Home woodworkers who own a small trim router want to shape edges and cut joints with the cutter held still and the wood moved past it. They need a compact router table that drops into a bench stand, with a height-adjustable router mount, a fence and a guide for feeding end grain at an angle. They set the cutter height often, usually with the fence already in position, and change cutters several times in a session. It is used in a dry, dusty workshop. Nothing under the work's path may stand above the table.

The stand is 240 mm wide and 18 mm thick. Its rebate takes a plate 240 × 200 mm and 6 mm deep, is open at the left and right, and surrounds a central opening of 150 × 140 mm.

The router is bought: 1.5 kg, 530 W, 30,000 rpm, double insulated. Its barrel is 64 to 65 mm across and 105 mm long, and the whole body is 160 mm long. Its collet nut starts 11.5 mm beyond the barrel's end, with 8 mm of spanner flats below the nut.

The maker is a small machine shop. It can pay for extrusion dies and one small mould, but not for die-casting or press tools.

| Need | Target or limit |
|---|---|
| Volume | 1,500 a year |
| Factory cost, without router | €140 at most |
| Mass, without router | 2.2 kg at most |
| Depth below table top, router fitted | 260 mm at most |
| Height travel | 50 mm or more, readable to 0.25 mm |
| Cutter change | from above, with two spanners |
| Cutter | up to 25 mm across, 25 mm above table |
| Fence setting | cutter axis to 50 mm behind it |
| 100 N down on table | 0.1 mm sag at most |
| 50 N anywhere on fence | 0.1 mm movement at most |
| Angled feed | 60° each way |
| Dust hose | 25 mm bore |

## Design

**What the loads ask for**

The forces are small; stiffness and clearance settle most sizes. The router and the parts that rise with it weigh about 1.8 kg, or 18 N. The work pushes down with 100 N and back with 50 N. The motor's running torque is only 530 W / 3,142 rad/s = 0.17 N m, but it shakes every screw.

**A plate that fills the rebate**

The bench fixes the plate at 240 × 200 × 6 mm. Across the 140 mm opening I take a strip 150 mm wide, less the 40 mm step round the cutter. In aluminium, 100 N at the middle gives 100 × 140³ / (48 × 69,000 × 1,980) = 0.04 mm. Phenolic board, at about 10 GPa, would sag 0.3 mm. Steel would weigh about 2 kg for the plate alone and nearly use up the mass limit.

So the plate is 6061, milled and gold anodised. The cutter opening is 32 mm, with a 3 mm deep step for an insert ring.

**Raising the router from above**

Hanging the router on its own base is cheapest, but then height is set by hand from below. I keep four holes for that base and build a lift: four posts under the table, a ring joining their feet, and a carriage between, driven by one screw.

Guiding the carriage on all four posts would demand that four centres agree. Only the rear two guide; the front two pass through 10.5 mm holes and stiffen the frame. Ball bushes for a 10 mm shaft are 29 mm long, against a 21 mm carriage, and cost more. I use two sintered bronze bushes, 10 × 14 × 8 mm, on each rear post.

The router's axis is 31 mm in front of these posts and the bush centres are 13 mm apart. The carriage sinks by its own weight if friction is below 13 / (2 × 31) = 0.21; oiled bronze runs near 0.1.

The posts are ground stainless bar, 9.94 mm across, with 0.06 mm of play. Three are screwed to the table. The rear right one floats in its seat, so that a small error of pitch does not jam the guides.

**One screw, two ways to turn it**

An M10 × 1.5 screw has a lead angle of atan(1.5 / (π × 9.03)) = 3°, so the weight cannot drive it back. Guide friction raises the lifting force to about 30 N, which takes about 0.05 N m.

A 5 mm hex key reaches the screw through the table. With the fence closer than about 30 mm to the cutter axis, the dust hood covers that hole. A 15.5 mm thumb wheel at the screw's foot then does the job from below with about 6.5 N at its rim, and the fence stays put.

The bronze drive nut stops against the screw's head at the top and the wheel at the bottom, so a forced key puts no end thrust on ring or posts. Travel is 57 mm. At the top the barrel is 1.5 mm under the table and the collet nut stands 4 to 16 mm above it. A brass screw locks the carriage on the rear left post.

A sixth of a turn is 0.25 mm, but a count of turns is easily lost, and a close fence hides the key hole. So a steel scale in millimetres stands on the ring and runs in a groove in the carriage's front. Beside it the carriage has four lines 1.75 mm apart: the lowest gives the millimetres, and whichever line meets a mark gives the quarters. Both faces are flush, since a scale 1.5 mm proud, read from 10° below, would be 1.5 × tan 10° = 0.26 mm out. It is read from the front, under the stand, with the carriage locked; unlocked, the guides' play lets the front edge hang about 0.06 × 86 / 21 = 0.25 mm low.

**Gripping barrels of 64 to 65 mm**

A carriage slit at the front would have to close by 3.5 mm round the smallest barrel, bending the body that holds the guide bushes in line. Instead its rear half is a solid collar, and a separate cap is drawn onto the barrel by two M5 screws. Each ear has a 2 mm gap; a 64 mm barrel uses 1 to 1.5 mm of it. At 2 N m each screw pulls about 2 kN, far more than weight and motor torque need.

**A fence that clears the cutter**

A thick machined fence would be stiffer, but the cost aim favours standard 50 × 25 × 3 mm angle carrying two extruded faces. The angle is cut away round the cutter, leaving a web 29 × 3 mm. As a beam between bolts 214 mm apart, it moves 50 × 214³ / (48 × 69,000 × 6,097) = 0.02 mm under 50 N.

Square-neck bolts slide in the table's slots and clamp with levers. Their heads pass over the bench's ledge, so they run in channels 3.5 mm deep. The channels' ends stop the fence. A moulded ABS hood behind it takes the hose.

**Feeding end grain in a thin plate**

The common 19 × 9.5 mm gauge bar is deeper than the plate is thick. A dovetail groove 3.5 mm deep leaves a 2.5 mm floor and holds its bar down. A steel protractor turns on the bar and carries a short extruded fence. With that fence swung, its corner passes 13.7 mm from the cutter axis, clear of a 25 mm cutter.

**Making 1,500 sets**

Table, ring, carriage and cap are milled from plate, which needs round inside corners and bores in common set-ups. Posts, lift screw, lock screw, foot bush, drive nut, thumb wheel and thumb nuts are turned from bar. Fence faces, gauge fence and bar are extruded, the first two with slots for standard nuts; the bar's flanks and top are then milled. Protractor and height scale are laser cut, and the protractor is then bent. The carriage's quarter lines are engraved after anodising, so that they show bright on the black. The hood uses the one mould, with a single pull and 1° of draft. Guide bushes, levers, bolts, nuts, screws and the router are bought.

**Assembly that lines up its own guides**

1. Press the guide bushes into the carriage over a sizing pin, then press in the drive nut, and the foot bush into the ring.
2. Stand the posts loose in the ring. Fit the lift screw, wheel, cap and lock screw to the carriage and lower it onto the posts.
3. Wind it to the bottom, so that the bushes set the rear posts' spacing, then tighten the ring screws. These clamp only 3 mm of metal, so they have a locking patch. The carriage must then sink freely. Wind it up, centre the height scale in its groove and screw the scale to the ring.
4. Screw the lift to the table; push the router up to its lip and clamp it.
5. Build the fence and fit its bolts from below. Bond the gauge's studs, assemble it and slide it in. Screw the plate to the bench.

**Check against the brief**

| Target | Verdict |
|---|---|
| Volume, 1,500 a year | not shown: three extrusion dies and one mould suit it, but the milling and turning hours per set have to be worked out against the shop's capacity |
| Cost, €140 | not costed; standard angle, plain bushes and bar stock serve it, but machining, bought parts and tooling must be added up before release |
| Mass, 2.2 kg | met, about 1.8 kg estimated |
| Depth, 260 mm | met, 224.5 mm at the lowest setting |
| Travel, 50 mm | met, 57 mm |
| Height readable to 0.25 mm | met, by the millimetre scale and the carriage's quarter lines, read from the front under the stand wherever the fence is |
| Cutter change from above | met with the fence slid back and a lower spanner up to 4 mm thick |
| Cutter, 25 × 25 mm | met; at the fence's front stop the angle and the hood clear it by more than 4 mm |
| Fence setting, 0 to 50 mm | met, 16 mm in front of the axis to 57.5 mm behind |
| Table sag, 0.1 mm | met by calculation, 0.04 mm, or 0.08 mm if one side of the cutter opening takes it all |
| Fence movement, 0.1 mm | missed: 0.02 mm near the table, but an estimated 0.65 mm at a face's top inner corner, to be tested |
| Angled feed, 60° | met, 88° each way |
| Hose, 25 mm | push fit, to be tested |
| Dry, dusty workshop | not shown: posts, lift screw and miter groove lie open to dust; the lift and gauge must be run in wood dust, and the lift given wipers if it binds |
| Nothing proud under the work | met: table screws lie 0.2 mm and the bar 0.15 mm below the top |

The fence's weakness comes from 61 mm faces on a 25 mm upright, chosen for low work and the cheap angle. Before release the angle must be thicker as well as taller, since its 3 mm foot bends too, until 50 N anywhere on the faces moves them 0.1 mm at most. That will cost money and some of the 0.4 kg left under the mass limit. The model still has the standard 50 × 25 × 3 mm angle. The guides' play also lets the router lean slightly, always the same way under its weight. The fence bolts can be replaced only with the plate out of the bench.

design.py (build123d, millimetres) builds the pieces and their assembly, and ends with product, the parts list, where each made piece names the folder of its shop programs. Its other words: bodies: what moves as one, the first standing still; joins: how the copies of a body hold; joints: a tree, each at 0 in the pose drawn; after: joints that move first; holds_by: the pair that keeps a setting, or hand, or load; stops: copies that meet at the end of a range; couples: gears, screws, belts and cables; cables: drawn only; order: each copy with the way it comes from, and how far; show: about six seconds of the product at work; stands: false if it is held, hung or bolted down; mounted: what a wall, door or bench holds; comes_out: pulls right out; carries: the load of its use; yearly: how many are made in a year; spec: the ratings, loads, sizes and flows of such a product. Part 1 of 2:

FILE: design.py
"""Router table insert with a four-post lift, a split fence and a miter gauge, for a 65 mm trim router."""
from math import cos, degrees, pi, radians, sin, tan

from build123d import *


TOP = 240  # table top above the floor, with room for the router at its lowest
EDGE = 0.4  # edge break
PLAY, PRESS = 0.06, 0.04  # taken off a shaft that runs, and added to a bush that is pressed in
KNURL_PITCH, KNURL_W = 0.8, 0.35
WASHER_T, HOOD_WASHER_T = 1.2, 1.6
TAP_DRILL = {4: 3.3, 5: 4.2, 10: 8.5}
CLEAR = {4: 4.5, 5: 5.5, 6: 6.6}
UP, DOWN = (Align.CENTER, Align.CENTER, Align.MIN), (Align.CENTER, Align.CENTER, Align.MAX)


def corners(x, y):
    return [(-x, -y), (x, -y), (-x, y), (x, y)]


# Table
TABLE_L, TABLE_W, TABLE_T, TABLE_R = 240, 200, 6, 6
BIT_D, STEP_D, STEP_DEPTH = 32, 40, 3
NOTCH_D, NOTCH_Y = 10, 21
KEY_D, SCREW_Y = 8, 41  # key hole over the lift screw; while the fence covers it, the thumb wheel turns the screw
PILOT_D, PILOT_DEPTH, END_FLOAT = 12.2, 3, 0.5  # under the key hole, steadies the screw's head and keeps it down
SINK_D, TABLE_HEAD_D = 10.8, 10.4  # countersink, and the full cone of an ISO 7046 M5 head
POST_X, POST_Y = 35, 31
POSTS = corners(POST_X, POST_Y)
SCREWED_POSTS = POSTS[:3]  # the fourth is screwed to the ring and floats in its seat by PLAY, so that the two guides cannot jam
BASE_HOLES = corners(27.5, 22)  # take a trim router's own base instead of the lift
BENCH_HOLES = corners(87, 77)
SLOT_X, SLOT_W, SLOT_FRONT, SLOT_BACK = 107, 6, -11, 90  # rear end
# The fence bolts' heads run in channels under the slots, whose ends stop the fence before its angle reaches the largest bit.
CHANNEL_W, CHANNEL_DEPTH, CHANNEL_FRONT, CHANNEL_BACK = 14, 3.5, 4.5, 91
GROOVE_Y, GROOVE_W, GROOVE_FOOT, GROOVE_DEPTH, GROOVE_EDGE, DOVETAIL = -62.5, 8, 11.5, 3.5, 0.2, 60
SCALE_X, SCALE_L, TICKS, TICK_GAP, TICK_W, TICK_DEPTH = 57, 60, (4.5, 3, 2), 0.5, 0.35, 0.15

# Lift; heights count from the table top
LIFT_L, LIFT_W, LIFT_FLAT, LIFT_T = 112, 90, 80, 8
LUG_R, BLEND_R = 10, 5.5  # rear lug round the lift screw
CARRIAGE_Z, RING_Z = -45, -104
RING_BORE, SPARE_D, SPARE_Y = 70, 6.5, -40
RECESS_D, RECESS_DEPTH = 10, 3  # for ISO 7380 M5 heads
POST_D, POST_SEAT = 10, 2  # each post stands in bored seats in ring and table
POST_Z = RING_Z + LIFT_T - POST_SEAT
POST_L = POST_SEAT - TABLE_T - POST_Z
POST_THREAD, POST_TAP, POST_DRILL = 5, 12, 16
BARREL_D = 65  # the standard barrel of a trim router
COLLAR_BORE, COLLAR_TOP, COLLAR_LEAD = BARREL_D + 0.1, 21, 1  # the collar is the carriage's tall rear half
LIP_D, LIP_T = 60, 1  # the router is pushed up against this lip
CAP_D, CAP_H, CAP_GAP = 78, COLLAR_TOP - LIP_T - LIFT_T, 2  # the cap springs onto barrels of 64 to 65
EAR_X, EAR_T, EAR_R, CLAMP_D, CLAMP_X, CLAMP_TAP = 52, 10, 2, 5, 46, 15
CLAMP_Z = LIFT_T + CAP_H / 2
GUIDE_D, GUIDE_L, FRONT_BORE = 14, 8, 10.5  # two ISO 2795 bushes on each rear post guide; the front posts pass clear
NUT_D, NUT_L, NUT_COLLAR_D, NUT_COLLAR_T = 13, 14, 15.5, 1.5  # the carriage rests on the drive nut's collar
FOOT_D, FOOT_SEAT_D, FOOT_BUSH_L, THRUST_D, THRUST_T = 6, 8, 7, 11.5, 1
HEAD_D, HEAD_L, KEY_AF, KEY_DEPTH, KEY_DRILL = 12, 10, 5.1, 5, 7  # for a 5 mm hex key
SCREW_D, PITCH, NECK_D, NECK_L = 10, 1.5, 7.8, 3.15  # M10
WHEEL_D, WHEEL_L, WHEEL_BORE, PIN_D, PIN_L = 15.5, 9, 8, 3, 14  # thumb wheel, as large as the barrel allows, and its cross pin
SCREW_Z, WHEEL_Z = PILOT_DEPTH - TABLE_T - END_FLOAT, RING_Z + LIFT_T + THRUST_T + WHEEL_L
SCREW_L, SHANK_L = SCREW_Z - WHEEL_Z, WHEEL_L - 0.3
FOOT_L = WHEEL_Z - SHANK_L - RING_Z
LOCK_D, LOCK_L, LOCK_TIP_L, LOCK_HEAD_D, LOCK_HEAD_T = 5, 18, 2, 15, 6  # bears on the rear left post between its bushes
UNDERCUT_D, UNDERCUT_L, LEAD_IN = 3.8, 2, 0.6  # the lock screw's relief, and the chamfer of the threads
# The drive nut stops on the screw's own head and wheel, so a forced key loads neither ring nor posts.
RISE, DROP = SCREW_Z - HEAD_L - CARRIAGE_Z - NUT_L, CARRIAGE_Z - NUT_COLLAR_T - WHEEL_Z
# The height scale stands on the ring, flush with the carriage's front, where four lines split its millimetres into quarters.
RULE_X, RULE_W, RULE_T, RULE_FIT, RULE_GAP, RULE_SCREW, RULE_TAP = 20, 10, 1.5, 0.1, 0.5, 4, 8
QUARTER_Z, QUARTER_PITCH, QUARTER_L = 1.5, 1.75, 4  # the lowest line is the index
RULE_ZERO, RULE_MARKS = CARRIAGE_Z - DROP + QUARTER_Z - RING_Z, 63
RULE_L = RULE_ZERO + RULE_MARKS + 1

# Fence
FENCE_Y, FENCE_GAP = 47, 42
FACE_L, FACE_T, FACE_H, FACE_WALL, FACE_Z = (TABLE_L - FENCE_GAP) / 2, 12, 61, 1.4, 0.5
TRACK_Z, TRACK_W, TRACK_MOUTH = 15, 10.3, 6.5  # the rear T-slots take ISO 4032 M6 nuts, the top one DIN 557 M5 square nuts
ANGLE_END_W, ANGLE_H, ANGLE_T, CUTOUT_R = 25, 25, 3, 18
ANGLE_W, ANGLE_TAPER = 50, 45  # the foot widens from its ends, and leaves a broad web behind the cut-out
ANGLE_Y, FACE_SCREW_Z = FENCE_Y + FACE_T, FACE_Z + TRACK_Z
INNER_X, OUTER_X, BOLT_Y = 31, 70, 15
FACE_SCREWS = (-OUTER_X, -INNER_X, INNER_X, OUTER_X)
BOLT_D, BOLT_L, BOLT_HEAD_D, BOLT_SQUARE, BOLT_HOLE = 5, 16, 13, 5.4, 8  # DIN 603 M5; the hole clears its square neck
LEVER_L, LEVER_THREAD, LEVER_TIGHT, LEVER_SWINGS = 45, 11, 80, (129, 114)  # the levers swing as far as the fence's back
HOOD_DEPTH, HOOD_H = 13, 43
HOOD_W, HOOD_WALL, DRAFT = 88, 2.5, 1
SLEEVE_D, SLEEVE_HOLE = 10, 10.2  # steel sleeves carry the inner face screws' pull through the hood's wall
SHIELD_W, SHIELD_L, NICHE_Z, NICHE_WALL = 36, 36, 20, 2
PORT_D, PORT_BORE, PORT_L = 25, 20.5, 54  # tip of the spigot for a 25 mm hose

# Miter gauge
PIVOT_X = -67.5
BAR_L, BAR_TAIL, FLUTE_W, FLUTE_DEPTH, INDEX_W = 180, 50, 3, 0.7, 0.5
BAR_PLAY, BAR_SUNK, BAR_LAND = 0.15, 0.15, 0.5  # under the work the bar lies below the table's top
PAD_H, PAD_END = 0.3, 6  # under the protractor it stands above it, so that the thumb nuts never pinch the table
DIAL_R, DIAL_T, BEND_R, DIAL_FACE, DIAL_H = 45, 1.5, 1.5, 9, 14.5
ARC_R, ARC_W, SWING, STUD_D, PIVOT_HOLE = 30, 4.5, 88, 4, 4.2
ARC_END = SWING - degrees((ARC_W - STUD_D) / 2 / ARC_R)
STUD_HOLE, STUD_SINK_D, STUD_HEAD_D = 4.1, 9.2, 8.96  # the studs are ISO 10642 M4 screws, bonded in from below
DIAL_TICKS, DIAL_TICK_W, DIAL_TICK_DEPTH, DIAL_RIM = (6, 4.5, 3), 0.15, 0.3, 0.5
RAIL_T, RAIL_H, RAIL_WALL, RAIL_Z, RAIL_SCREW_Y = 10, 19, 1.2, 0.5, 32
RAIL_TRACK, RAIL_MOUTH, RAIL_OPEN, RIB_PITCH = 7.3, 4.3, 5.5, 2  # T-slot for ISO 4032 M4 nuts
THUMB_D, THUMB_H, THUMB_T, THUMB_NECK = 11, 6.5, 3.5, 7

# Trim router; depths count from the barrel's square end
ROUTER_Z, ROUTER_TURN = CARRIAGE_Z + COLLAR_TOP - LIP_T, -16
SPINDLE_D, SPINDLE_IN, SPINDLE_AF, SPINDLE_FLAT = 12, 10, 10, 8  # at full rise a spanner on the table holds these flats
BARREL_END, CONE_END, HOUSING_END, BRACKET_END, BOSS_END, COVER_END = -105, -114, -122, -135, -154, -160
MOTOR_D, COVER_D, BOSS_R, BOSS_AT, BOSS_ANGLE = 76, 68, 4.5, 37.5, 47
SCOOP_R, SCOOP_AT, SCOOP_LEAN, SEAM_W = 20, 35, 35, 0.6
BRUSH_Z, BRUSH_BOSS_D, BRUSH_D, BRUSH_OUT = -121, 22, 16, 39
VENTS, VENT_PITCH, VENT_W, VENT_L, VENT_Z = 7, 6.3, 2.6, 13, -151
COLLET_AF, COLLET_H, COLLET_TOP, SHANK_D = 17, 12, 23.5, 6.35  # collet for 1/4 inch shanks
BOSSES = corners(BOSS_AT * sin(radians(BOSS_ANGLE)), BOSS_AT * cos(radians(BOSS_ANGLE)))
CORD_X, CORD_Y, CORD_Z, SWITCH_X = -8, 58, -147, 10
PLUG_D = 37  # CEE 7/17


def ticks(last, lengths):
    """Each length of tick with its places on a scale: the tens, the fives and the rest."""
    return zip(lengths, (range(0, last + 1, 10), range(5, last, 10), [n for n in range(last) if n % 5]))


def mirrored(half):
    """A whole section from the points of its right half."""
    return half + [(-y, z) for y, z in reversed(half) if y]


def step_outline():
    """The seat of an insert ring, with a notch to lift the ring out."""
    with BuildSketch() as step:
        Circle(STEP_D / 2)
        with Locations((0, NOTCH_Y)):
            Circle(NOTCH_D / 2)
    return step.sketch


def slots(width, front, back):
    """A slot along each side of the table."""
    with BuildSketch() as pair, Locations([(x, (front + back) / 2) for x in (-SLOT_X, SLOT_X)]):
        SlotOverall(back - front, width, rotation=90)
    return pair.sketch


def make_table():
    with BuildPart() as table:
        with BuildSketch():
            RectangleRounded(TABLE_L, TABLE_W, TABLE_R)
        extrude(amount=-TABLE_T)
        chamfer(table.edges().group_by(Axis.Z)[0], EDGE)
        extrude(step_outline(), -STEP_DEPTH, mode=Mode.SUBTRACT)
        extrude(slots(SLOT_W, SLOT_FRONT, SLOT_BACK), -TABLE_T, mode=Mode.SUBTRACT)
        chamfer(table.edges().group_by(Axis.Z)[-1], EDGE)
        with Locations((0, 0, -STEP_DEPTH)):
            CounterSinkHole(BIT_D / 2, BIT_D / 2 + EDGE, counter_sink_angle=90)
        with Locations((0, SCREW_Y)):
            CounterSinkHole(KEY_D / 2, KEY_D / 2 + EDGE, counter_sink_angle=90)
        with Locations(*POSTS, *BASE_HOLES, *BENCH_HOLES):
            CounterSinkHole(CLEAR[POST_THREAD] / 2, SINK_D / 2, counter_sink_angle=90)
        with BuildSketch(Plane.YZ), Locations((GROOVE_Y, -GROOVE_DEPTH)):
            knee = (GROOVE_FOOT - GROOVE_W) / 2 * tan(radians(DOVETAIL))
            Polygon(*mirrored([(GROOVE_FOOT / 2, 0), (GROOVE_W / 2, knee), (GROOVE_W / 2, GROOVE_DEPTH - GROOVE_EDGE),
                               (GROOVE_W / 2 + GROOVE_EDGE, GROOVE_DEPTH)]), align=None)
        extrude(amount=TABLE_L / 2, both=True, mode=Mode.SUBTRACT)
        extrude(Pos(0, 0, -TABLE_T) * slots(CHANNEL_W, CHANNEL_FRONT, CHANNEL_BACK), CHANNEL_DEPTH, mode=Mode.SUBTRACT)
        with Locations([(x, y, -TABLE_T) for x, y in POSTS]):
            Cylinder(POST_D / 2, POST_SEAT, align=UP, mode=Mode.SUBTRACT)
        with Locations((0, SCREW_Y, -TABLE_T)):
            Cylinder(PILOT_D / 2, PILOT_DEPTH, align=UP, mode=Mode.SUBTRACT)
        # Two scales give, in millimetres, the fence's distance from the bit's axis.
        with BuildSketch():
            for length, marks in ticks(SCALE_L, TICKS):
                with Locations([(side * (SCALE_X - TICK_GAP - length / 2), y) for side in (-1, 1) for y in marks]):
                    SlotCenterToCenter(length, TICK_W)
            with Locations((-SCALE_X, SCALE_L / 2), (SCALE_X, SCALE_L / 2)):
                SlotCenterToCenter(SCALE_L, TICK_W, rotation=90)
        extrude(amount=-TICK_DEPTH, taper=45, mode=Mode.SUBTRACT)
    return table.part


def lift_outline():
    """Carriage and ring share one outline: two flats, two arcs and a lug."""
    x, y = LIFT_FLAT / 2, LIFT_W / 2
    with BuildSketch() as outline:
        with BuildLine():
            ThreePointArc((x, -y), (LIFT_L / 2, 0), (x, y))
            mirror(about=Plane.YZ)
            Line((-x, y), (x, y))
            Line((-x, -y), (x, -y))
        make_face()
        with Locations((0, SCREW_Y)):
            Circle(LUG_R)
        fillet([v for v in outline.vertices() if abs(v.Y - y) < 0.01 and abs(v.X) < LUG_R], BLEND_R)
    return outline.sketch


def make_ring():
    with BuildPart() as ring:
        extrude(lift_outline(), LIFT_T)
        Hole(RING_BORE / 2)
        with Locations((0, SPARE_Y)):
            Hole(SPARE_D / 2)
        with Locations((0, SCREW_Y)):
            Hole(FOOT_SEAT_D / 2)
        chamfer(ring.edges().filter_by(Plane.XY), EDGE)
        with Locations([Location((x, y, 0), (180, 0, 0)) for x, y in POSTS]):
            CounterBoreHole(CLEAR[POST_THREAD] / 2, RECESS_D / 2, RECESS_DEPTH)
        with Locations([(x, y, LIFT_T) for x, y in POSTS]):
            Cylinder(POST_D / 2, POST_SEAT, align=DOWN, mode=Mode.SUBTRACT)
        with Locations((RULE_X, -LIFT_W / 2, LIFT_T / 2)):
            Box(RULE_W + RULE_FIT, 2 * RULE_T, 2 * LIFT_T, mode=Mode.SUBTRACT)
        with Locations(Location((RULE_X, RULE_T - LIFT_W / 2, LIFT_T / 2), (90, 0, 0))):
            Hole(RULE_SCREW / 2, RULE_TAP)
            Hole(TAP_DRILL[RULE_SCREW] / 2, RULE_TAP + 2)
    return ring.part


def make_carriage():
    with BuildPart() as carriage:
        extrude(lift_outline(), COLLAR_TOP)
        chamfer(carriage.edges().group_by(Axis.Z)[0], EDGE)
        with Locations((0, 0, LIFT_T)):
            Box(2 * LIFT_L, LIFT_W, COLLAR_TOP, align=(Align.CENTER, Align.MAX, Align.MIN), mode=Mode.SUBTRACT)
        Hole(LIP_D / 2)
        with Locations(Rot(180, 0, 0)):
            CounterSinkHole(COLLAR_BORE / 2, COLLAR_BORE / 2 + COLLAR_LEAD, COLLAR_TOP - LIP_T, 90)
        with Locations(*POSTS[:2]):
            Hole(FRONT_BORE / 2)
        with Locations([Location((x, y, z), (turn, 0, 0)) for x, y in POSTS[2:] for z, turn in ((COLLAR_TOP, 0), (0, 180))]):
            CounterSinkHole(GUIDE_D / 2, GUIDE_D / 2 + EDGE, counter_sink_angle=90)
        with Locations((0, SCREW_Y)):
            Hole(NUT_D / 2)
        with Locations([Location((x, 0, CLAMP_Z), (90, 0, 0)) for x in (-CLAMP_X, CLAMP_X)]):
            Hole(CLAMP_D / 2, CLAMP_TAP)
            Hole(TAP_DRILL[CLAMP_D] / 2, CLAMP_TAP + 3)
        with Locations(Location((-POST_X, LIFT_W / 2, COLLAR_TOP / 2), (-90, 0, 0))):
            Hole(LOCK_D / 2, LIFT_W / 2 - POST_Y)
        with Locations((RULE_X, -LIFT_W / 2, LIFT_T / 2)):
            Box(RULE_W + 2 * RULE_GAP, 2 * (RULE_T + RULE_GAP), 2 * LIFT_T, mode=Mode.SUBTRACT)
        with Locations([(RULE_X - RULE_W / 2 - RULE_GAP - QUARTER_L / 2, -LIFT_W / 2, QUARTER_Z + n * QUARTER_PITCH) for n in range(4)]):
            Box(QUARTER_L, 2 * TICK_DEPTH, DIAL_TICK_W, mode=Mode.SUBTRACT)
    return carriage.part


def cap_outline():
    """The front half of the motor clamp: a bow with two ears."""
    with BuildSketch() as bow:
        Circle(CAP_D / 2)
        Rectangle(2 * EAR_X, 2 * (CAP_GAP + EAR_T))
        fillet([v for v in bow.vertices() if abs(v.X) < CAP_D / 2 and v.Y < -CAP_GAP], BLEND_R)
        Circle(BARREL_D / 2, mode=Mode.SUBTRACT)
        with Locations((0, -CAP_GAP)):
            Rectangle(2 * EAR_X, CAP_D, align=(Align.CENTER, Align.MIN), mode=Mode.SUBTRACT)
        fillet([v for v in bow.vertices() if abs(v.X) > CLAMP_X or v.Y > -EAR_T], EAR_R)
    return bow.sketch


def make_clamp_cap():
    with BuildPart() as cap:
        extrude(cap_outline(), CAP_H)
        with Locations([Location((x, -CAP_GAP - EAR_T, CAP_H / 2), (90, 0, 0)) for x in (-CLAMP_X, CLAMP_X)]):
            Hole(CLEAR[CLAMP_D] / 2, EAR_T)
    return cap.part


def make_post():
    with BuildPart() as post:
        Cylinder((POST_D - PLAY) / 2, POST_L, align=UP)
        chamfer(post.edges().filter_by(GeomType.CIRCLE), EDGE)
        with Locations((0, 0, POST_L), Rot(180, 0, 0)):
            Hole(POST_THREAD / 2, POST_TAP)
            Hole(TAP_DRILL[POST_THREAD] / 2, POST_DRILL)
    return post.part


def make_height_scale():
    """Millimetre marks along the left edge; the front is at y = 0."""
    with BuildPart() as rule:
        Box(RULE_W, RULE_T, RULE_L, align=(Align.CENTER, Align.MIN, Align.MIN))
        fillet(rule.edges().filter_by(Axis.Y), 1)
        for length, marks in ticks(RULE_MARKS, DIAL_TICKS):
            with Locations([((length - RULE_W) / 2, 0, RULE_ZERO + n) for n in marks]):
                Box(length, 2 * DIAL_TICK_DEPTH, DIAL_TICK_W, mode=Mode.SUBTRACT)
        with Locations(Location((0, 0, LIFT_T / 2), (90, 0, 0))):
            Hole(CLEAR[RULE_SCREW] / 2)
    return rule.part


def bush(bore, seat, length, collar_d, collar_t):
    """A press-in bush that rises from z = 0, with a lead-in on top and its collar below."""
    with BuildPart() as sleeve:
        Cylinder((seat + PRESS) / 2, length, align=UP)
        chamfer(sleeve.edges().sort_by(Axis.Z)[-1], EDGE)
        Cylinder(collar_d / 2, collar_t, align=DOWN)
        Hole(bore / 2)
    return sleeve.part


def make_foot_bush():
    return bush(FOOT_D, FOOT_SEAT_D, FOOT_BUSH_L, THRUST_D, THRUST_T)


def make_drive_nut():
    return bush(SCREW_D, NUT_D, NUT_L, NUT_COLLAR_D, NUT_COLLAR_T)


def stack(steps):
    """Half section of a turned piece, from (diameter, length) steps that go down from z = 0."""
    points, z = [(0, 0)], 0
    for d, length in steps:
        points += [(d / 2, z), (d / 2, z - length)]
        z -= length
    return points + [(0, z)]


def make_lift_screw():
    steps = [(HEAD_D - PLAY, HEAD_L), (NECK_D, NECK_L), (SCREW_D, SCREW_L - HEAD_L - NECK_L),
             (WHEEL_BORE - PLAY, SHANK_L), (FOOT_D - PLAY, FOOT_L)]
    with BuildPart() as screw:
        with BuildSketch(Plane.XZ) as section:
            Polygon(*stack(steps), align=None)
            outer = section.vertices().filter_by(lambda v: v.X > 0).sort_by(Axis.Y)
            chamfer([outer[0], outer[-1], section.vertices().sort_by_distance((SCREW_D / 2, -SCREW_L))[0]], LEAD_IN)
        revolve(axis=Axis.Z)
        with BuildSketch():
            RegularPolygon(KEY_AF / 2, 6, major_radius=False)
        extrude(amount=-KEY_DEPTH, mode=Mode.SUBTRACT)
        Hole(KEY_AF / 2, KEY_DRILL)
        with Locations(Location((0, 0, -SCREW_L - WHEEL_L / 2), (90, 0, 0))):
            Hole(PIN_D / 2)
    return screw.part


def knurled_head(d, thickness, chamfered):
    """A straight-knurled head that hangs from z = 0."""
    with BuildPart() as head:
        Cylinder(d / 2, thickness, align=DOWN)
        chamfer(head.edges().filter_by(GeomType.CIRCLE), chamfered)
        with BuildSketch(), PolarLocations(d / 2, round(pi * d / KNURL_PITCH)):
            Rectangle(KNURL_W, KNURL_W, rotation=45)
        extrude(amount=-thickness, mode=Mode.SUBTRACT)
    return head.part


def make_thumb_wheel():
    """Turns the lift screw from below, carries its thrust, and is the carriage's bottom stop."""
    with BuildPart() as wheel:
        add(knurled_head(WHEEL_D, WHEEL_L, LEAD_IN))
        Hole(WHEEL_BORE / 2)
        with Locations(Location((0, 0, -WHEEL_L / 2), (90, 0, 0))):
            Hole(PIN_D / 2)
    return wheel.part


def make_lock_screw():
    with BuildPart() as lock:
        with Locations((0, 0, -LOCK_L)):
            add(knurled_head(LOCK_HEAD_D, LOCK_HEAD_T, LEAD_IN))
        Cylinder(UNDERCUT_D / 2, LOCK_L, align=DOWN)  # tip and thread relief
        with Locations((0, 0, -LOCK_TIP_L - LEAD_IN)):
            Cone(LOCK_D / 2, UNDERCUT_D / 2, LEAD_IN, align=UP)
            Cylinder(LOCK_D / 2, LOCK_L - LOCK_TIP_L - LEAD_IN - UNDERCUT_L, align=DOWN)
    return lock.part

def face_section():
    """T-slots on top, below and twice at the back, round a closed cell; the front is at x = 0."""
    inside, wall = FACE_T - 2 * FACE_WALL, FACE_WALL
    track = FACE_H / 2 - TRACK_Z
    end = TRACK_Z - TRACK_W / 2 - 2 * wall
    with BuildSketch() as section, Locations((FACE_T / 2, FACE_H / 2)):
        Rectangle(FACE_T, FACE_H)
        Rectangle(inside, 2 * (track - wall) - TRACK_W, mode=Mode.SUBTRACT)
        with GridLocations(0, 2 * track, 1, 2):
            Rectangle(inside, TRACK_W, mode=Mode.SUBTRACT)
            Rectangle(FACE_T, TRACK_MOUTH, align=(Align.MIN, Align.CENTER), mode=Mode.SUBTRACT)
        with GridLocations(0, FACE_H - 2 * wall - end, 1, 2):
            Rectangle(inside, end, mode=Mode.SUBTRACT)
        with GridLocations(0, FACE_H, 1, 2):
            Rectangle(TRACK_MOUTH, 4 * wall, mode=Mode.SUBTRACT)
        fillet(section.vertices(), EDGE)
    return section.sketch


def make_fence_face():
    with BuildPart() as face:
        extrude(Plane.YZ * face_section(), FACE_L / 2, both=True)
    return face.part


def make_fence_angle():
    with BuildPart() as angle:
        with BuildSketch(Plane.YZ):
            Rectangle(ANGLE_W, ANGLE_T, align=Align.MIN)
            Rectangle(ANGLE_T, ANGLE_H, align=Align.MIN)
        extrude(amount=TABLE_L / 2, both=True)
        with BuildSketch():
            SlotCenterToCenter(2 * ANGLE_T, 2 * CUTOUT_R, rotation=90)
            Polygon((TABLE_L / 2, ANGLE_END_W), (TABLE_L / 2, ANGLE_W), (TABLE_L / 2 - ANGLE_TAPER, ANGLE_W), align=None)
            mirror(about=Plane.YZ)
        extrude(amount=ANGLE_H, mode=Mode.SUBTRACT)
        with Locations((-SLOT_X, BOLT_Y), (SLOT_X, BOLT_Y)):
            Hole(BOLT_HOLE / 2)
        with Locations([Location((x, 0, FACE_SCREW_Z), (90, 0, 0)) for x in FACE_SCREWS]):
            Hole(CLEAR[6] / 2)
    return angle.part


def niche(radius, below=0):
    """The hood's half-round hollow with its dome, behind y = 0."""
    with BuildPart() as body:
        with BuildSketch(Plane.XZ):
            with BuildLine():
                Polyline((0, NICHE_Z + radius), (0, -below), (radius, -below), (radius, NICHE_Z))
                CenterArc((0, NICHE_Z), radius, 0, 90)
            make_face()
        revolve(axis=Axis.Z, revolution_arc=180)
    return body.part


def port(tip_d):
    """A drafted cone on the hose's axis, from the hood's front to the spigot's tip."""
    with BuildPart() as cone, Locations(Location((0, 0, NICHE_Z), (-90, 0, 0))):
        Cone(tip_d / 2 + PORT_L * tan(radians(DRAFT)), tip_d / 2, PORT_L, align=UP)
    return cone.part

def make_dust_hood():
    foot = (Align.CENTER, Align.MIN)
    with BuildPart() as hood:
        with BuildSketch(Plane.XZ):
            Rectangle(HOOD_W, HOOD_H, align=foot)
        extrude(amount=-HOOD_WALL, taper=DRAFT)
        for width, depth in ((HOOD_W, HOOD_DEPTH), (SHIELD_W, SHIELD_L)):
            with BuildSketch(Plane.XZ) as skirt:
                Rectangle(width, HOOD_H, align=foot)
                Rectangle(width - 2 * HOOD_WALL, HOOD_H - HOOD_WALL, align=foot, mode=Mode.SUBTRACT)
                fillet(skirt.vertices().group_by(Axis.Y)[1], HOOD_WALL / 4)
            extrude(amount=-depth, taper=DRAFT)
        add([niche(CUTOUT_R + NICHE_WALL), port(PORT_D)])
        add([niche(CUTOUT_R), port(PORT_BORE)], mode=Mode.SUBTRACT)
        split(bisect_by=Plane.XY.rotated((DRAFT, 0, 0)))
        with Locations([Location((x, 0, FACE_SCREW_Z - ANGLE_T), (90, 0, 0)) for x in (-INNER_X, INNER_X)]):
            Hole(SLEEVE_HOLE / 2)
    return hood.part


def bar_section(stock=0.0):
    """A dovetail with a flute, whose centre line is the index of the degree scale; stock lies on the flanks until they are milled."""
    height, slope = GROOVE_DEPTH + PAD_H, tan(radians(DOVETAIL))
    foot, floor = (GROOVE_FOOT - BAR_PLAY) / 2, height - FLUTE_DEPTH
    side = foot - BAR_LAND / slope
    with BuildSketch() as section:
        Polygon(*mirrored([(side, 0), (side, BAR_LAND + stock * slope), (foot + stock - height / slope, height), (FLUTE_W / 2, height),
                           (FLUTE_W / 2, floor), (INDEX_W / 2, floor), (0, floor - INDEX_W / 2)]), align=None)
    return section.sketch


def make_miter_bar():
    with BuildPart() as bar:
        extrude(Plane.YZ.offset(-BAR_TAIL) * bar_section(), BAR_L, dir=(1, 0, 0))
        with Locations((PAD_END, 0, GROOVE_DEPTH - BAR_SUNK)):
            Box(BAR_L, GROOVE_FOOT, GROOVE_DEPTH, align=(Align.MIN, Align.CENTER, Align.MIN), mode=Mode.SUBTRACT)
        with Locations([Location((x, 0, 0), (180, 0, 0)) for x in (0, -ARC_R)]):
            CounterSinkHole(STUD_HOLE / 2, STUD_SINK_D / 2, counter_sink_angle=90)
    return bar.part


def make_protractor():
    with BuildPart() as dial:
        with BuildSketch(Plane.XZ) as section:
            Rectangle(DIAL_FACE, DIAL_H, align=Align.MIN)
            with Locations((-DIAL_T, DIAL_T)):
                Rectangle(DIAL_FACE, DIAL_H, align=Align.MIN, mode=Mode.SUBTRACT)
            fillet(section.vertices().sort_by_distance((DIAL_FACE - DIAL_T, DIAL_T))[0], BEND_R)
            fillet(section.vertices().sort_by_distance((DIAL_FACE, 0))[0], BEND_R + DIAL_T)
        extrude(amount=DIAL_R, both=True)
        fillet(dial.edges().filter_by(Axis.X).group_by(Axis.Z)[-1], 1)
        Cylinder(DIAL_R, DIAL_T, arc_size=180, rotation=(0, 0, 90), align=(Align.CENTER, Align.MIN, Align.MIN))
        with BuildSketch():
            Circle(PIVOT_HOLE / 2)
            with BuildLine(mode=Mode.PRIVATE) as path:
                CenterArc((0, 0), ARC_R, 180 - ARC_END, 2 * ARC_END)
            SlotArc(path.wire(), ARC_W)
        extrude(amount=DIAL_T, mode=Mode.SUBTRACT)
        with Locations([Location((DIAL_FACE, y, RAIL_Z + RAIL_H / 2 - PAD_H), (0, 90, 0)) for y in (-RAIL_SCREW_Y, RAIL_SCREW_Y)]):
            Hole(CLEAR[4] / 2)
        with BuildSketch(Plane.XY.offset(DIAL_T)):
            for length, marks in ticks(180, DIAL_TICKS):
                with Locations([Rot(0, 0, 90 + n) * Pos(DIAL_R - DIAL_RIM, 0) for n in marks]):
                    Rectangle(length, DIAL_TICK_W, align=(Align.MAX, Align.CENTER))
        extrude(amount=-DIAL_TICK_DEPTH, mode=Mode.SUBTRACT)
    return dial.part


def rail_section():
    """The gauge's fence: T-slots on top, below and at the back (x = 0), and a ribbed front."""
    wall = RAIL_WALL
    inside, end = RAIL_T - 2 * wall, (RAIL_H - RAIL_TRACK) / 2 - 2 * wall
    with BuildSketch() as section, Locations((RAIL_T / 2, RAIL_H / 2)):
        Rectangle(RAIL_T, RAIL_H)
        Rectangle(inside, RAIL_TRACK, mode=Mode.SUBTRACT)
        Rectangle(RAIL_T, RAIL_MOUTH, align=(Align.MAX, Align.CENTER), mode=Mode.SUBTRACT)
        with GridLocations(0, RAIL_H - 2 * wall - end, 1, 2):
            Rectangle(inside, end, mode=Mode.SUBTRACT)
        with GridLocations(0, RAIL_H, 1, 2):
            Rectangle(RAIL_OPEN, 4 * wall, mode=Mode.SUBTRACT)
        fillet(section.vertices(), EDGE)
        with Locations((RAIL_T / 2 + 0.3, 0)), GridLocations(0, RIB_PITCH, 1, 7):
            Circle(0.5, mode=Mode.SUBTRACT)
    return section.sketch


def make_gauge_fence():
    with BuildPart() as rail:
        extrude(Plane.XZ * rail_section(), DIAL_R, both=True)
    return rail.part


def make_thumb_nut():
    with BuildPart() as nut:
        with Locations((0, 0, THUMB_H)):
            add(knurled_head(THUMB_D, THUMB_T, EDGE))
        Cylinder(THUMB_NECK / 2, THUMB_H, align=UP)
        Hole(STUD_D / 2)
    return nut.part


# Bought parts

def make_screw(d, length, head_d, head_h, drive, sunk=False, crown=0.0, rim=0.0):
    """A screw that points down from z = 0; drive is a hex key's size, or 0 for a cross recess."""
    top = 0 if sunk else head_h
    with BuildPart() as screw:
        Cylinder(d / 2, length, align=DOWN)
        if sunk:
            Cone(d / 2, head_d / 2, head_h, align=DOWN)
            Cylinder(head_d / 2 - rim, length, align=DOWN, mode=Mode.INTERSECT)
        else:
            Cylinder(head_d / 2, head_h, align=UP)
            fillet(screw.edges().sort_by(Axis.Z)[-1], crown)
        with BuildSketch(Plane.XY.offset(top)):
            if drive:
                RegularPolygon(drive / 2, 6, major_radius=False)
            else:
                Rectangle(d, d / 5)
                Rectangle(d / 5, d)
        extrude(amount=-0.6 * head_h, mode=Mode.SUBTRACT)
    return screw.part


def make_washer(d, bore, thickness):
    with BuildPart() as washer:
        Cylinder(d / 2, thickness, align=UP)
        Hole(bore / 2)
    return washer.part


def make_nut(d, flats, height, nylon=0.0):
    with BuildPart() as nut:
        with BuildSketch():
            RegularPolygon(flats / 2, 6, major_radius=False)
        extrude(amount=height)
        if nylon:
            Cylinder(flats / 2 - 0.25, height + nylon, align=UP)
        Hole(d / 2)
    return nut.part


def make_spring_pin():
    with BuildPart() as pin:
        Cylinder((PIN_D + PRESS) / 2, PIN_L)  # as fitted; it is 3.4 across when free
        Hole(0.9)
    return pin.part


def make_fence_bolt():
    with BuildPart() as bolt:
        Cylinder(BOLT_HEAD_D / 2, 3, align=DOWN)
        fillet(bolt.edges().sort_by(Axis.Z)[0], 2.5)
        Box(BOLT_SQUARE, BOLT_SQUARE, 4, align=UP)
        Cylinder(BOLT_D / 2, BOLT_L, align=UP)
    return bolt.part


def make_clamp_lever():
    """Its handle lifts and ratchets on the threaded hub, so it needs no room for a full turn."""
    with BuildPart() as lever:
        with BuildSketch(Plane.XZ):
            Polygon((0, 12), (LEVER_L, 27), (LEVER_L, 33), (0, 23), align=None)
        extrude(amount=4, both=True)
        fillet(lever.edges(), 2)
        Cylinder(5, 4, align=UP)
        with Locations((0, 0, 4)):
            Cylinder(6.5, 21, align=UP)
        Cylinder(BOLT_D / 2, LEVER_THREAD, align=UP, mode=Mode.SUBTRACT)
    return lever.part


def brush_planes(out):
    return [Location((0, side * out, BRUSH_Z), (-side * 90, 0, 0)) for side in (-1, 1)]


def make_router_housing():
    with BuildPart() as housing:
        with BuildSketch(Plane.XZ):
            Polygon(*stack([(BARREL_D, -BARREL_END)])[:-1], (MOTOR_D / 2, CONE_END), (MOTOR_D / 2, HOUSING_END), (0, HOUSING_END), align=None)
        revolve(axis=Axis.Z)
        chamfer(housing.edges().sort_by(Axis.Z)[-1], LEAD_IN)
        with BuildSketch(Plane.YZ):  # the casting's seam
            Polygon(*mirrored([(MOTOR_D / 2 + SEAM_W / 2, CONE_END), (BARREL_D / 2 + SEAM_W / 2, BARREL_END)]), align=None)
        extrude(amount=SEAM_W / 2, both=True)
        with Locations([(x, y, CONE_END - 1) for x, y in BOSSES]):
            Cylinder(BOSS_R, CONE_END - 1 - HOUSING_END, align=DOWN)
            Cylinder(BOSS_R + 0.3, 10, align=UP, mode=Mode.SUBTRACT)
            Hole(2, 10)
        with Locations(brush_planes(BRUSH_OUT)):
            Hole(BRUSH_BOSS_D / 2, 10)
        Hole(SPINDLE_D / 2 + PLAY, SPINDLE_IN)
    return housing.part


def make_router_bracket():
    with BuildPart() as bracket:
        with BuildSketch(Plane.XY.offset(HOUSING_END)):
            Circle(MOTOR_D / 2)
            with Locations(*BOSSES):
                Circle(BOSS_R)
        extrude(amount=BRACKET_END - HOUSING_END)
        chamfer(bracket.edges().group_by(Axis.Z)[0], EDGE)
        with Locations([(x, y, HOUSING_END) for x, y in BOSSES]):
            Hole(2, 10)
        with Locations(brush_planes(BRUSH_OUT)):
            Cylinder(BRUSH_BOSS_D / 2, 10, align=DOWN)
            Hole(BRUSH_D / 2, 4)
    return bracket.part


def make_router_cover():
    def shell(wall):
        with BuildPart() as body:
            with BuildSketch(Plane.XZ):
                with BuildLine():
                    rim, heel = (MOTOR_D / 2 - wall, BRACKET_END), (COVER_D / 2 - wall, COVER_END + wall)
                    Polyline(rim, (0, BRACKET_END), (0, COVER_END + wall), heel)
                    TangentArc(rim, heel, tangent=(0, -1))
                make_face()
            revolve(axis=Axis.Z)
            if not wall:
                fillet(body.edges().sort_by(Axis.Z)[0], 2)
            for x, y in BOSSES:  # a scoop under each boss
                out = Vector(x, y).normalized()
                lean = out * sin(radians(SCOOP_LEAN)) + Vector(0, 0, cos(radians(SCOOP_LEAN)))
                with Locations(Plane(out * (SCOOP_AT + SCOOP_R / lean.Z) + Vector(0, 0, BOSS_END), z_dir=lean)):
                    Cylinder(SCOOP_R + wall, MOTOR_D, mode=Mode.SUBTRACT)
        return body.part

    with BuildPart() as cover:
        add(shell(0))
        for x, y in BOSSES:
            with BuildSketch(Plane.XY.offset(BRACKET_END)), Locations((x, y)):
                Circle(BOSS_R)
            with BuildSketch(Plane.XY.offset(BOSS_END)), Locations((0.92 * x, 0.92 * y)):
                Circle(BOSS_R)
            loft()
        with Locations(Location((CORD_X, CORD_Y, CORD_Z), (-90, 0, 0))):
            Cone(7, 5, 28, align=DOWN)
        add(shell(2), mode=Mode.SUBTRACT)
        with BuildSketch(Plane.XZ), Locations((0, VENT_Z)), GridLocations(VENT_PITCH, 0, VENTS, 1):
            SlotOverall(VENT_L, VENT_W, rotation=90)
        extrude(amount=MOTOR_D, mode=Mode.SUBTRACT)
        with Locations((SWITCH_X, MOTOR_D / 2, CORD_Z)):
            Box(12, 28, 16, mode=Mode.SUBTRACT)
    return cover.part


def make_router_switch():
    with BuildPart() as switch:
        Box(12, 12, 16)
        with Locations(Location((0, 6, 0), (12, 0, 0))):
            Box(9, 4, 12)
    return switch.part


def make_brush_cap():
    with BuildPart() as cap:
        Cylinder(BRUSH_D / 2, 3.5, align=DOWN)
        with BuildSketch():
            Circle(5.5)
            Circle(5, mode=Mode.SUBTRACT)
        extrude(amount=-0.4, mode=Mode.SUBTRACT)
        Box(1.8, 8, 4, mode=Mode.SUBTRACT)
    return cap.part


def make_router_spindle():
    with BuildPart() as spindle:
        with BuildSketch(Plane.XY.offset(COLLET_TOP)):
            RegularPolygon(COLLET_AF / 2, 6, major_radius=False)
        extrude(amount=-COLLET_H)
        with Locations((0, 0, COLLET_TOP)):
            Cone(COLLET_AF / 2 - 1 + 2 * COLLET_H, COLLET_AF / 2 - 1, COLLET_H, align=DOWN, mode=Mode.INTERSECT)
            Cylinder(SPINDLE_D / 2, COLLET_TOP + SPINDLE_IN, align=DOWN)
            CounterBoreHole(SHANK_D / 2, 4.2, 2, 22)
        with Locations((0, 0, COLLET_TOP - COLLET_H)), GridLocations(0, SPINDLE_AF + SPINDLE_D, 1, 2):
            Box(SPINDLE_D, SPINDLE_D, SPINDLE_FLAT, align=DOWN, mode=Mode.SUBTRACT)
    return spindle.part


def make_plug():
    with BuildPart() as plug:
        with BuildSketch(Plane.XZ):
            SlotOverall(PLUG_D - 2, 18)
        extrude(amount=-40)
        with Locations(Location((0, 40, 0), (-90, 0, 0))):
            Cylinder(PLUG_D / 2, 4, align=DOWN)
            with GridLocations(19, 0, 2, 1):
                Cylinder(4.8 / 2, 19, align=UP)
    return plug.part


def at(x, y, z, turn=(0, 0, 0)):
    """A place whose height counts from the table top."""
    return Location((x, y, TOP + z), turn)


FLIP, TO_BACK, TO_FRONT = (180, 0, 0), (-90, 0, 0), (90, 0, 0)
ROUTER = at(0, 0, ROUTER_Z, (0, 0, ROUTER_TURN))
PLUG = Location((80, 180, PLUG_D / 2), (0, 0, -24))
LEVER_Y, HOOD_Y, RAIL_X = ANGLE_Y + BOLT_Y, ANGLE_Y + ANGLE_T, PIVOT_X + DIAL_FACE
STUDS, RAIL_SCREWS = [PIVOT_X, PIVOT_X - ARC_R], [GROOVE_Y - RAIL_SCREW_Y, GROOVE_Y + RAIL_SCREW_Y]
LOCK_AT = (-POST_X, POST_Y + (POST_D - PLAY) / 2, CARRIAGE_Z + COLLAR_TOP / 2)

if __name__ == "__main__":
    post, face, thumb_nut = make_post(), make_fence_face(), make_thumb_nut()
    guide, sleeve = make_washer(GUIDE_D + PRESS, POST_D, GUIDE_L), make_washer(SLEEVE_D, 6.4, HOOD_WALL)
    clamp_screw = make_screw(CLAMP_D, 25, 8.5, 5, 4, crown=0.4)
    table_screw = make_screw(POST_THREAD, 12, TABLE_HEAD_D, 2.7, 0, sunk=True, rim=0.55)
    ring_screw, stud = make_screw(POST_THREAD, 12, 9.5, 2.75, 3, crown=2.4), make_screw(STUD_D, 10, STUD_HEAD_D, 2.48, 2.5, sunk=True)
    face_screw, hood_screw = (make_screw(6, length, 12, 4.6, 0, crown=2.4) for length in (12, 16))
    rail_screw = make_screw(4, 8, 8, 1.2, 0, crown=1)  # a low head, as the sheet is too thin to countersink
    router_screw = make_screw(4, 16, 7, 2.6, 0, crown=1.5)
    washer, hood_washer = make_washer(15, 5.3, WASHER_T), make_washer(18, 6.4, HOOD_WASHER_T)
    face_nut, rail_nut = make_nut(6, 10, 5.2), make_nut(4, 7, 3.2)
    bolt, lever, cap = make_fence_bolt(), make_clamp_lever(), make_brush_cap()
    assembly = Compound(children=[
        at(0, 0, 0) * make_table(),  # Table-1
        *[at(x, y, (TABLE_HEAD_D - SINK_D) / 2) * table_screw for x, y in SCREWED_POSTS],  # Table screw
        *[at(x, y, POST_Z) * post for x, y in POSTS],  # Post
        at(0, 0, RING_Z) * make_ring(),  # Ring-1
        *[at(x, y, RING_Z + RECESS_DEPTH, FLIP) * ring_screw for x, y in POSTS],  # Ring screw
        at(RULE_X, -LIFT_W / 2, RING_Z) * make_height_scale(),  # Height scale-1
        at(RULE_X, -LIFT_W / 2, RING_Z + LIFT_T / 2, TO_FRONT) * rail_screw,  # Scale screw-1
        at(0, SCREW_Y, RING_Z + LIFT_T, FLIP) * make_foot_bush(),  # Foot bush-1
        at(0, SCREW_Y, SCREW_Z) * make_lift_screw(),  # Lift screw-1
        at(0, SCREW_Y, WHEEL_Z) * make_thumb_wheel(),  # Thumb wheel-1
        at(0, SCREW_Y, WHEEL_Z - WHEEL_L / 2, TO_BACK) * make_spring_pin(),  # Spring pin-1
        at(0, 0, CARRIAGE_Z) * make_carriage(),  # Carriage-1
        *[at(x, y, CARRIAGE_Z + z) * guide for z in (0, COLLAR_TOP - GUIDE_L) for x, y in POSTS[2:]],  # Guide bush
        at(0, SCREW_Y, CARRIAGE_Z) * make_drive_nut(),  # Drive nut-1
        at(0, 0, CARRIAGE_Z + LIFT_T) * make_clamp_cap(),  # Clamp cap-1
        *[at(x, -CAP_GAP - EAR_T, CARRIAGE_Z + CLAMP_Z, TO_FRONT) * clamp_screw for x in (-CLAMP_X, CLAMP_X)],  # Clamp screw
        at(*LOCK_AT, TO_FRONT) * make_lock_screw(),  # Lock screw-1
        ROUTER * make_router_housing(),  # Router housing-1
        ROUTER * make_router_bracket(),  # Router bracket-1
        ROUTER * make_router_cover(),  # Router cover-1
        ROUTER * Pos(SWITCH_X, COVER_D / 2, CORD_Z) * make_router_switch(),  # Router switch-1
        *[ROUTER * place * cap for place in brush_planes(BRUSH_OUT - 0.5)],  # Brush cap
        *[ROUTER * Pos(x, y, CONE_END - 1) * router_screw for x, y in BOSSES],  # Router screw
        ROUTER * make_router_spindle(),  # Router spindle-1
        PLUG * make_plug(),  # Plug-1
        at(0, ANGLE_Y, 0) * make_fence_angle(),  # Fence angle-1
        *[at(side * (FENCE_GAP + FACE_L) / 2, FENCE_Y, FACE_Z) * face for side in (-1, 1)],  # Fence face
        at(0, HOOD_Y, ANGLE_T) * make_dust_hood(),  # Dust hood-1
        *[at(x, HOOD_Y, FACE_SCREW_Z, TO_BACK) * face_screw for x in (-OUTER_X, OUTER_X)],  # Face screw
        *[at(x, HOOD_Y, FACE_SCREW_Z, TO_BACK) * sleeve for x in (-INNER_X, INNER_X)],  # Hood sleeve

        *[at(x, HOOD_Y + HOOD_WALL, FACE_SCREW_Z, TO_BACK) * hood_washer for x in (-INNER_X, INNER_X)],  # Hood washer
        *[at(x, HOOD_Y + HOOD_WALL + HOOD_WASHER_T, FACE_SCREW_Z, TO_BACK) * hood_screw for x in (-INNER_X, INNER_X)],  # Hood screw
        *[at(x, ANGLE_Y - FACE_WALL, FACE_SCREW_Z, TO_FRONT) * face_nut for x in FACE_SCREWS],  # Face nut
        *[at(x, LEVER_Y, CHANNEL_DEPTH - TABLE_T) * bolt for x in (-SLOT_X, SLOT_X)],  # Fence bolt
        *[at(x, LEVER_Y, ANGLE_T) * washer for x in (-SLOT_X, SLOT_X)],  # Washer
        *[at(x, LEVER_Y, ANGLE_T + WASHER_T, (0, 0, LEVER_TIGHT)) * lever for x in (-SLOT_X, SLOT_X)],  # Clamp lever
        at(PIVOT_X, GROOVE_Y, -GROOVE_DEPTH) * make_miter_bar(),  # Miter bar-1
        *[at(x, GROOVE_Y, (STUD_SINK_D - STUD_HEAD_D) / 2 - GROOVE_DEPTH, FLIP) * stud for x in STUDS],  # Stud
        at(PIVOT_X, GROOVE_Y, PAD_H) * make_protractor(),  # Protractor-1
        *[at(x, GROOVE_Y, PAD_H + DIAL_T) * thumb_nut for x in STUDS],  # Thumb nut
        at(RAIL_X, GROOVE_Y, RAIL_Z) * make_gauge_fence(),  # Gauge fence-1
        *[at(RAIL_X - DIAL_T, y, RAIL_Z + RAIL_H / 2, (0, -90, 0)) * rail_screw for y in RAIL_SCREWS],  # Gauge screw
        *[at(RAIL_X + RAIL_WALL, y, RAIL_Z + RAIL_H / 2, (0, 90, 90)) * rail_nut for y in RAIL_SCREWS],  # Gauge nut
    ])


def copies(name, count):
    return [f"{name}-{n + 1}" for n in range(count)]


def made(name, material, finish, **more):
    return {name: {"folder": name.lower().replace(" ", "_"), "material": material, "finish": finish, **more}}


def thread(male, d, pitch, start, end):
    return [{"male": male, "d": d, "pitch": pitch, "from": start, "to": end}]


def put(names, way, travel):
    return {"put": names, "from": way, "travel": travel}


PLATE, PROFILE, BRONZE, STAINLESS = "aluminium 6061-T6", "aluminium 6063-T6", "phosphor bronze", "stainless steel 303"
BLACK = "#1c1c1f anodised aluminium"
TRIMMER = "trim router 65 mm, 230 V 530 W 30000 rpm, double insulated, with switch"
ABOVE, BELOW, LEFT, RIGHT, FRONT, BACK = [0, 0, 1], [0, 0, -1], [-1, 0, 0], [1, 0, 0], [0, -1, 0], [0, 1, 0]
ROUTER_PARTS = ["Router housing-1", "Router bracket-1", "Router cover-1", "Router switch-1", *copies("Brush cap", 2), *copies("Router screw", 4)]
BUSHES = copies("Guide bush", 4)
FENCE_FRONT, FENCE_BACK = CHANNEL_FRONT + BOLT_HEAD_D / 2 - LEVER_Y, CHANNEL_BACK - BOLT_HEAD_D / 2 - LEVER_Y
NUTS_SLACK = {"pivot nut": 180, "arc nut": 180}

LEVERS_SLACK = {"left lever": 90, "right lever": 90}

product = {
    "name": "Router table with lift, fence and miter gauge",
    "yearly": 1500,
    "pieces": {
        **made("Table", PLATE, "#d9a850 anodised aluminium"),
        **made("Ring", PLATE, BLACK,
               threads=thread(False, RULE_SCREW, 0.7, [RULE_X, RULE_T - LIFT_W / 2, LIFT_T / 2], [RULE_X, RULE_T - LIFT_W / 2 + RULE_TAP, LIFT_T / 2])),
        **made("Carriage", PLATE, BLACK,
               threads=[*thread(False, LOCK_D, 0.8, [-POST_X, LIFT_W / 2, COLLAR_TOP / 2], [-POST_X, POST_Y + GUIDE_D / 2, COLLAR_TOP / 2]),
                        *(tap for x in (-CLAMP_X, CLAMP_X) for tap in thread(False, CLAMP_D, 0.8, [x, 0, CLAMP_Z], [x, CLAMP_TAP, CLAMP_Z]))]),
        **made("Clamp cap", PLATE, BLACK),
        **made("Post", STAINLESS, "stainless steel"),
        **made("Foot bush", BRONZE, "bronze"),
        **made("Drive nut", BRONZE, "bronze", threads=thread(False, SCREW_D, PITCH, [0, 0, -NUT_COLLAR_T], [0, 0, NUT_L])),
        **made("Lift screw", STAINLESS, "stainless steel", threads=thread(True, SCREW_D, PITCH, [0, 0, -HEAD_L - NECK_L], [0, 0, -SCREW_L])),
        **made("Thumb wheel", STAINLESS, "stainless steel"),
        **made("Lock screw", "brass C360", "brass", threads=thread(True, LOCK_D, 0.8, [0, 0, -LOCK_TIP_L], [0, 0, UNDERCUT_L - LOCK_L])),
        **made("Fence angle", PROFILE, "aluminium"),
        **made("Fence face", PROFILE, "aluminium"),
        **made("Dust hood", "ABS", "white plastic"),
        **made("Miter bar", PROFILE, "aluminium"),
        **made("Protractor", "steel DC01", "zinc steel"),
        **made("Height scale", "steel DC01", "zinc steel"),
        **made("Gauge fence", PROFILE, "aluminium"),
        **made("Thumb nut", "free-cutting steel 11SMnPb30", "zinc steel"),
        "Table screw": {"bought": "countersunk cross-head screw ISO 7046 M5x12 with locking patch", "material": "stainless steel 304", "finish": "stainless steel",
                        "threads": thread(True, 5, 0.8, [0, 0, -2.7], [0, 0, -12])},
        "Ring screw": {"bought": "ISO7380 M5x12 with locking patch"},  # the DIN 267-28 patch holds it against the motor's shaking
        "Scale screw": {"bought": "wafer-head cross screw M4x8 with locking patch", "material": "steel", "finish": "zinc steel",
                        "threads": thread(True, 4, 0.7, [0, 0, 0], [0, 0, -8])},
        "Clamp screw": {"bought": "ISO4762 M5x25"},  # 2 N m; the cap's spring keeps them tight
        # The bush's E7 bore closes to 10 H7 on the sizing pin as it is pressed in, and is drawn as fitted
        "Guide bush": {"bought": "oil-impregnated sintered bronze bush ISO 2795 10x14x8, E7/r7", "material": "sintered bronze", "finish": "bronze"},
        "Spring pin": {"bought": "spring pin ISO 8752 3x14", "material": "spring steel", "finish": "blackened steel"},
        "Washer": {"bought": "large washer DIN 9021 M5", "material": "steel", "finish": "zinc steel"},
        "Face screw": {"bought": "ISO7045 M6x12"},
        "Hood screw": {"bought": "ISO7045 M6x16"},
        "Hood washer": {"bought": "large washer ISO 7093 M6", "material": "steel", "finish": "zinc steel"},
        "Hood sleeve": {"bought": "spacer sleeve for M6, 10x6.4x2.5", "material": "steel", "finish": "zinc steel"},
        "Face nut": {"bought": "ISO4032 M6"},
        "Fence bolt": {"bought": "square-neck bolt DIN 603 M5x16", "material": "steel", "finish": "zinc steel",
                       "threads": thread(True, 5, 0.8, [0, 0, 5], [0, 0, BOLT_L])},
        "Clamp lever": {"bought": "adjustable clamping lever 45 mm with M5 steel insert", "material": "PA6-GF30", "finish": "black plastic", "grams": 14,
                        "threads": thread(False, 5, 0.8, [0, 0, 0], [0, 0, LEVER_THREAD])},
        "Stud": {"bought": "ISO10642 M4x10"},
        "Gauge screw": {"bought": "wafer-head cross screw M4x8", "material": "steel", "finish": "zinc steel",
                        "threads": thread(True, 4, 0.7, [0, 0, 0], [0, 0, -8])},
        "Gauge nut": {"bought": "ISO4032 M4"},
        "Router housing": {"bought": TRIMMER, "material": "aluminium A380", "finish": "aluminium", "grams": 1160},
        "Router bracket": {"bought": TRIMMER, "material": "PA6-GF30", "finish": "#2f9fae plastic", "grams": 200},
        "Router cover": {"bought": TRIMMER, "material": "PA6-GF30", "finish": "#2f9fae plastic", "inside": "#14405a plastic", "grams": 80},
        "Router switch": {"bought": TRIMMER, "material": "PA6", "finish": "black plastic", "grams": 10},
        "Brush cap": {"bought": TRIMMER, "material": "bakelite", "finish": "#35607f plastic", "grams": 3},
        "Router screw": {"bought": TRIMMER, "material": "steel", "finish": "zinc steel", "grams": 3},
        "Router spindle": {"bought": TRIMMER, "material": "steel", "finish": "blackened steel", "grams": 30},
        "Plug": {"bought": "two-pin contour plug CEE 7/17, 250 V 16 A", "material": "PVC", "finish": "black plastic", "grams": 40},
    },
    "bodies": {
        "frame": ["Table-1"],
        "lift screw": ["Lift screw-1", "Thumb wheel-1", "Spring pin-1"],
        "carriage": ["Carriage-1", *BUSHES, "Drive nut-1", "Clamp cap-1", *copies("Clamp screw", 2), *ROUTER_PARTS],
        "lock": ["Lock screw-1"],
        "spindle": ["Router spindle-1"],
        "fence": ["Fence angle-1", *copies("Face screw", 2), *copies("Face nut", 4),
                  "Dust hood-1", *copies("Hood screw", 2), *copies("Hood washer", 2), *copies("Hood sleeve", 2),
                  *copies("Fence bolt", 2), *copies("Washer", 2)],
        "left lever": ["Clamp lever-1"],
        "right lever": ["Clamp lever-2"],
        "left face": ["Fence face-1"],
        "right face": ["Fence face-2"],
        "bar": ["Miter bar-1", *copies("Stud", 2)],
        "head": ["Protractor-1", "Gauge fence-1", *copies("Gauge screw", 2), *copies("Gauge nut", 2)],
        "pivot nut": ["Thumb nut-1"],
        "arc nut": ["Thumb nut-2"],
    },
    "joins": [
        *[[name, "Carriage-1", "press"] for name in [*BUSHES, "Drive nut-1"]],
        ["Foot bush-1", "Ring-1", "press"],
        *[[name, "Miter bar-1", "glue"] for name in copies("Stud", 2)],  # retaining compound keeps them from turning; their heads take the pull
        *[["Spring pin-1", name, "press"] for name in ("Thumb wheel-1", "Lift screw-1")],
        *[["Router housing-1", name, "clamp"] for name in ("Carriage-1", "Clamp cap-1")],
    ],
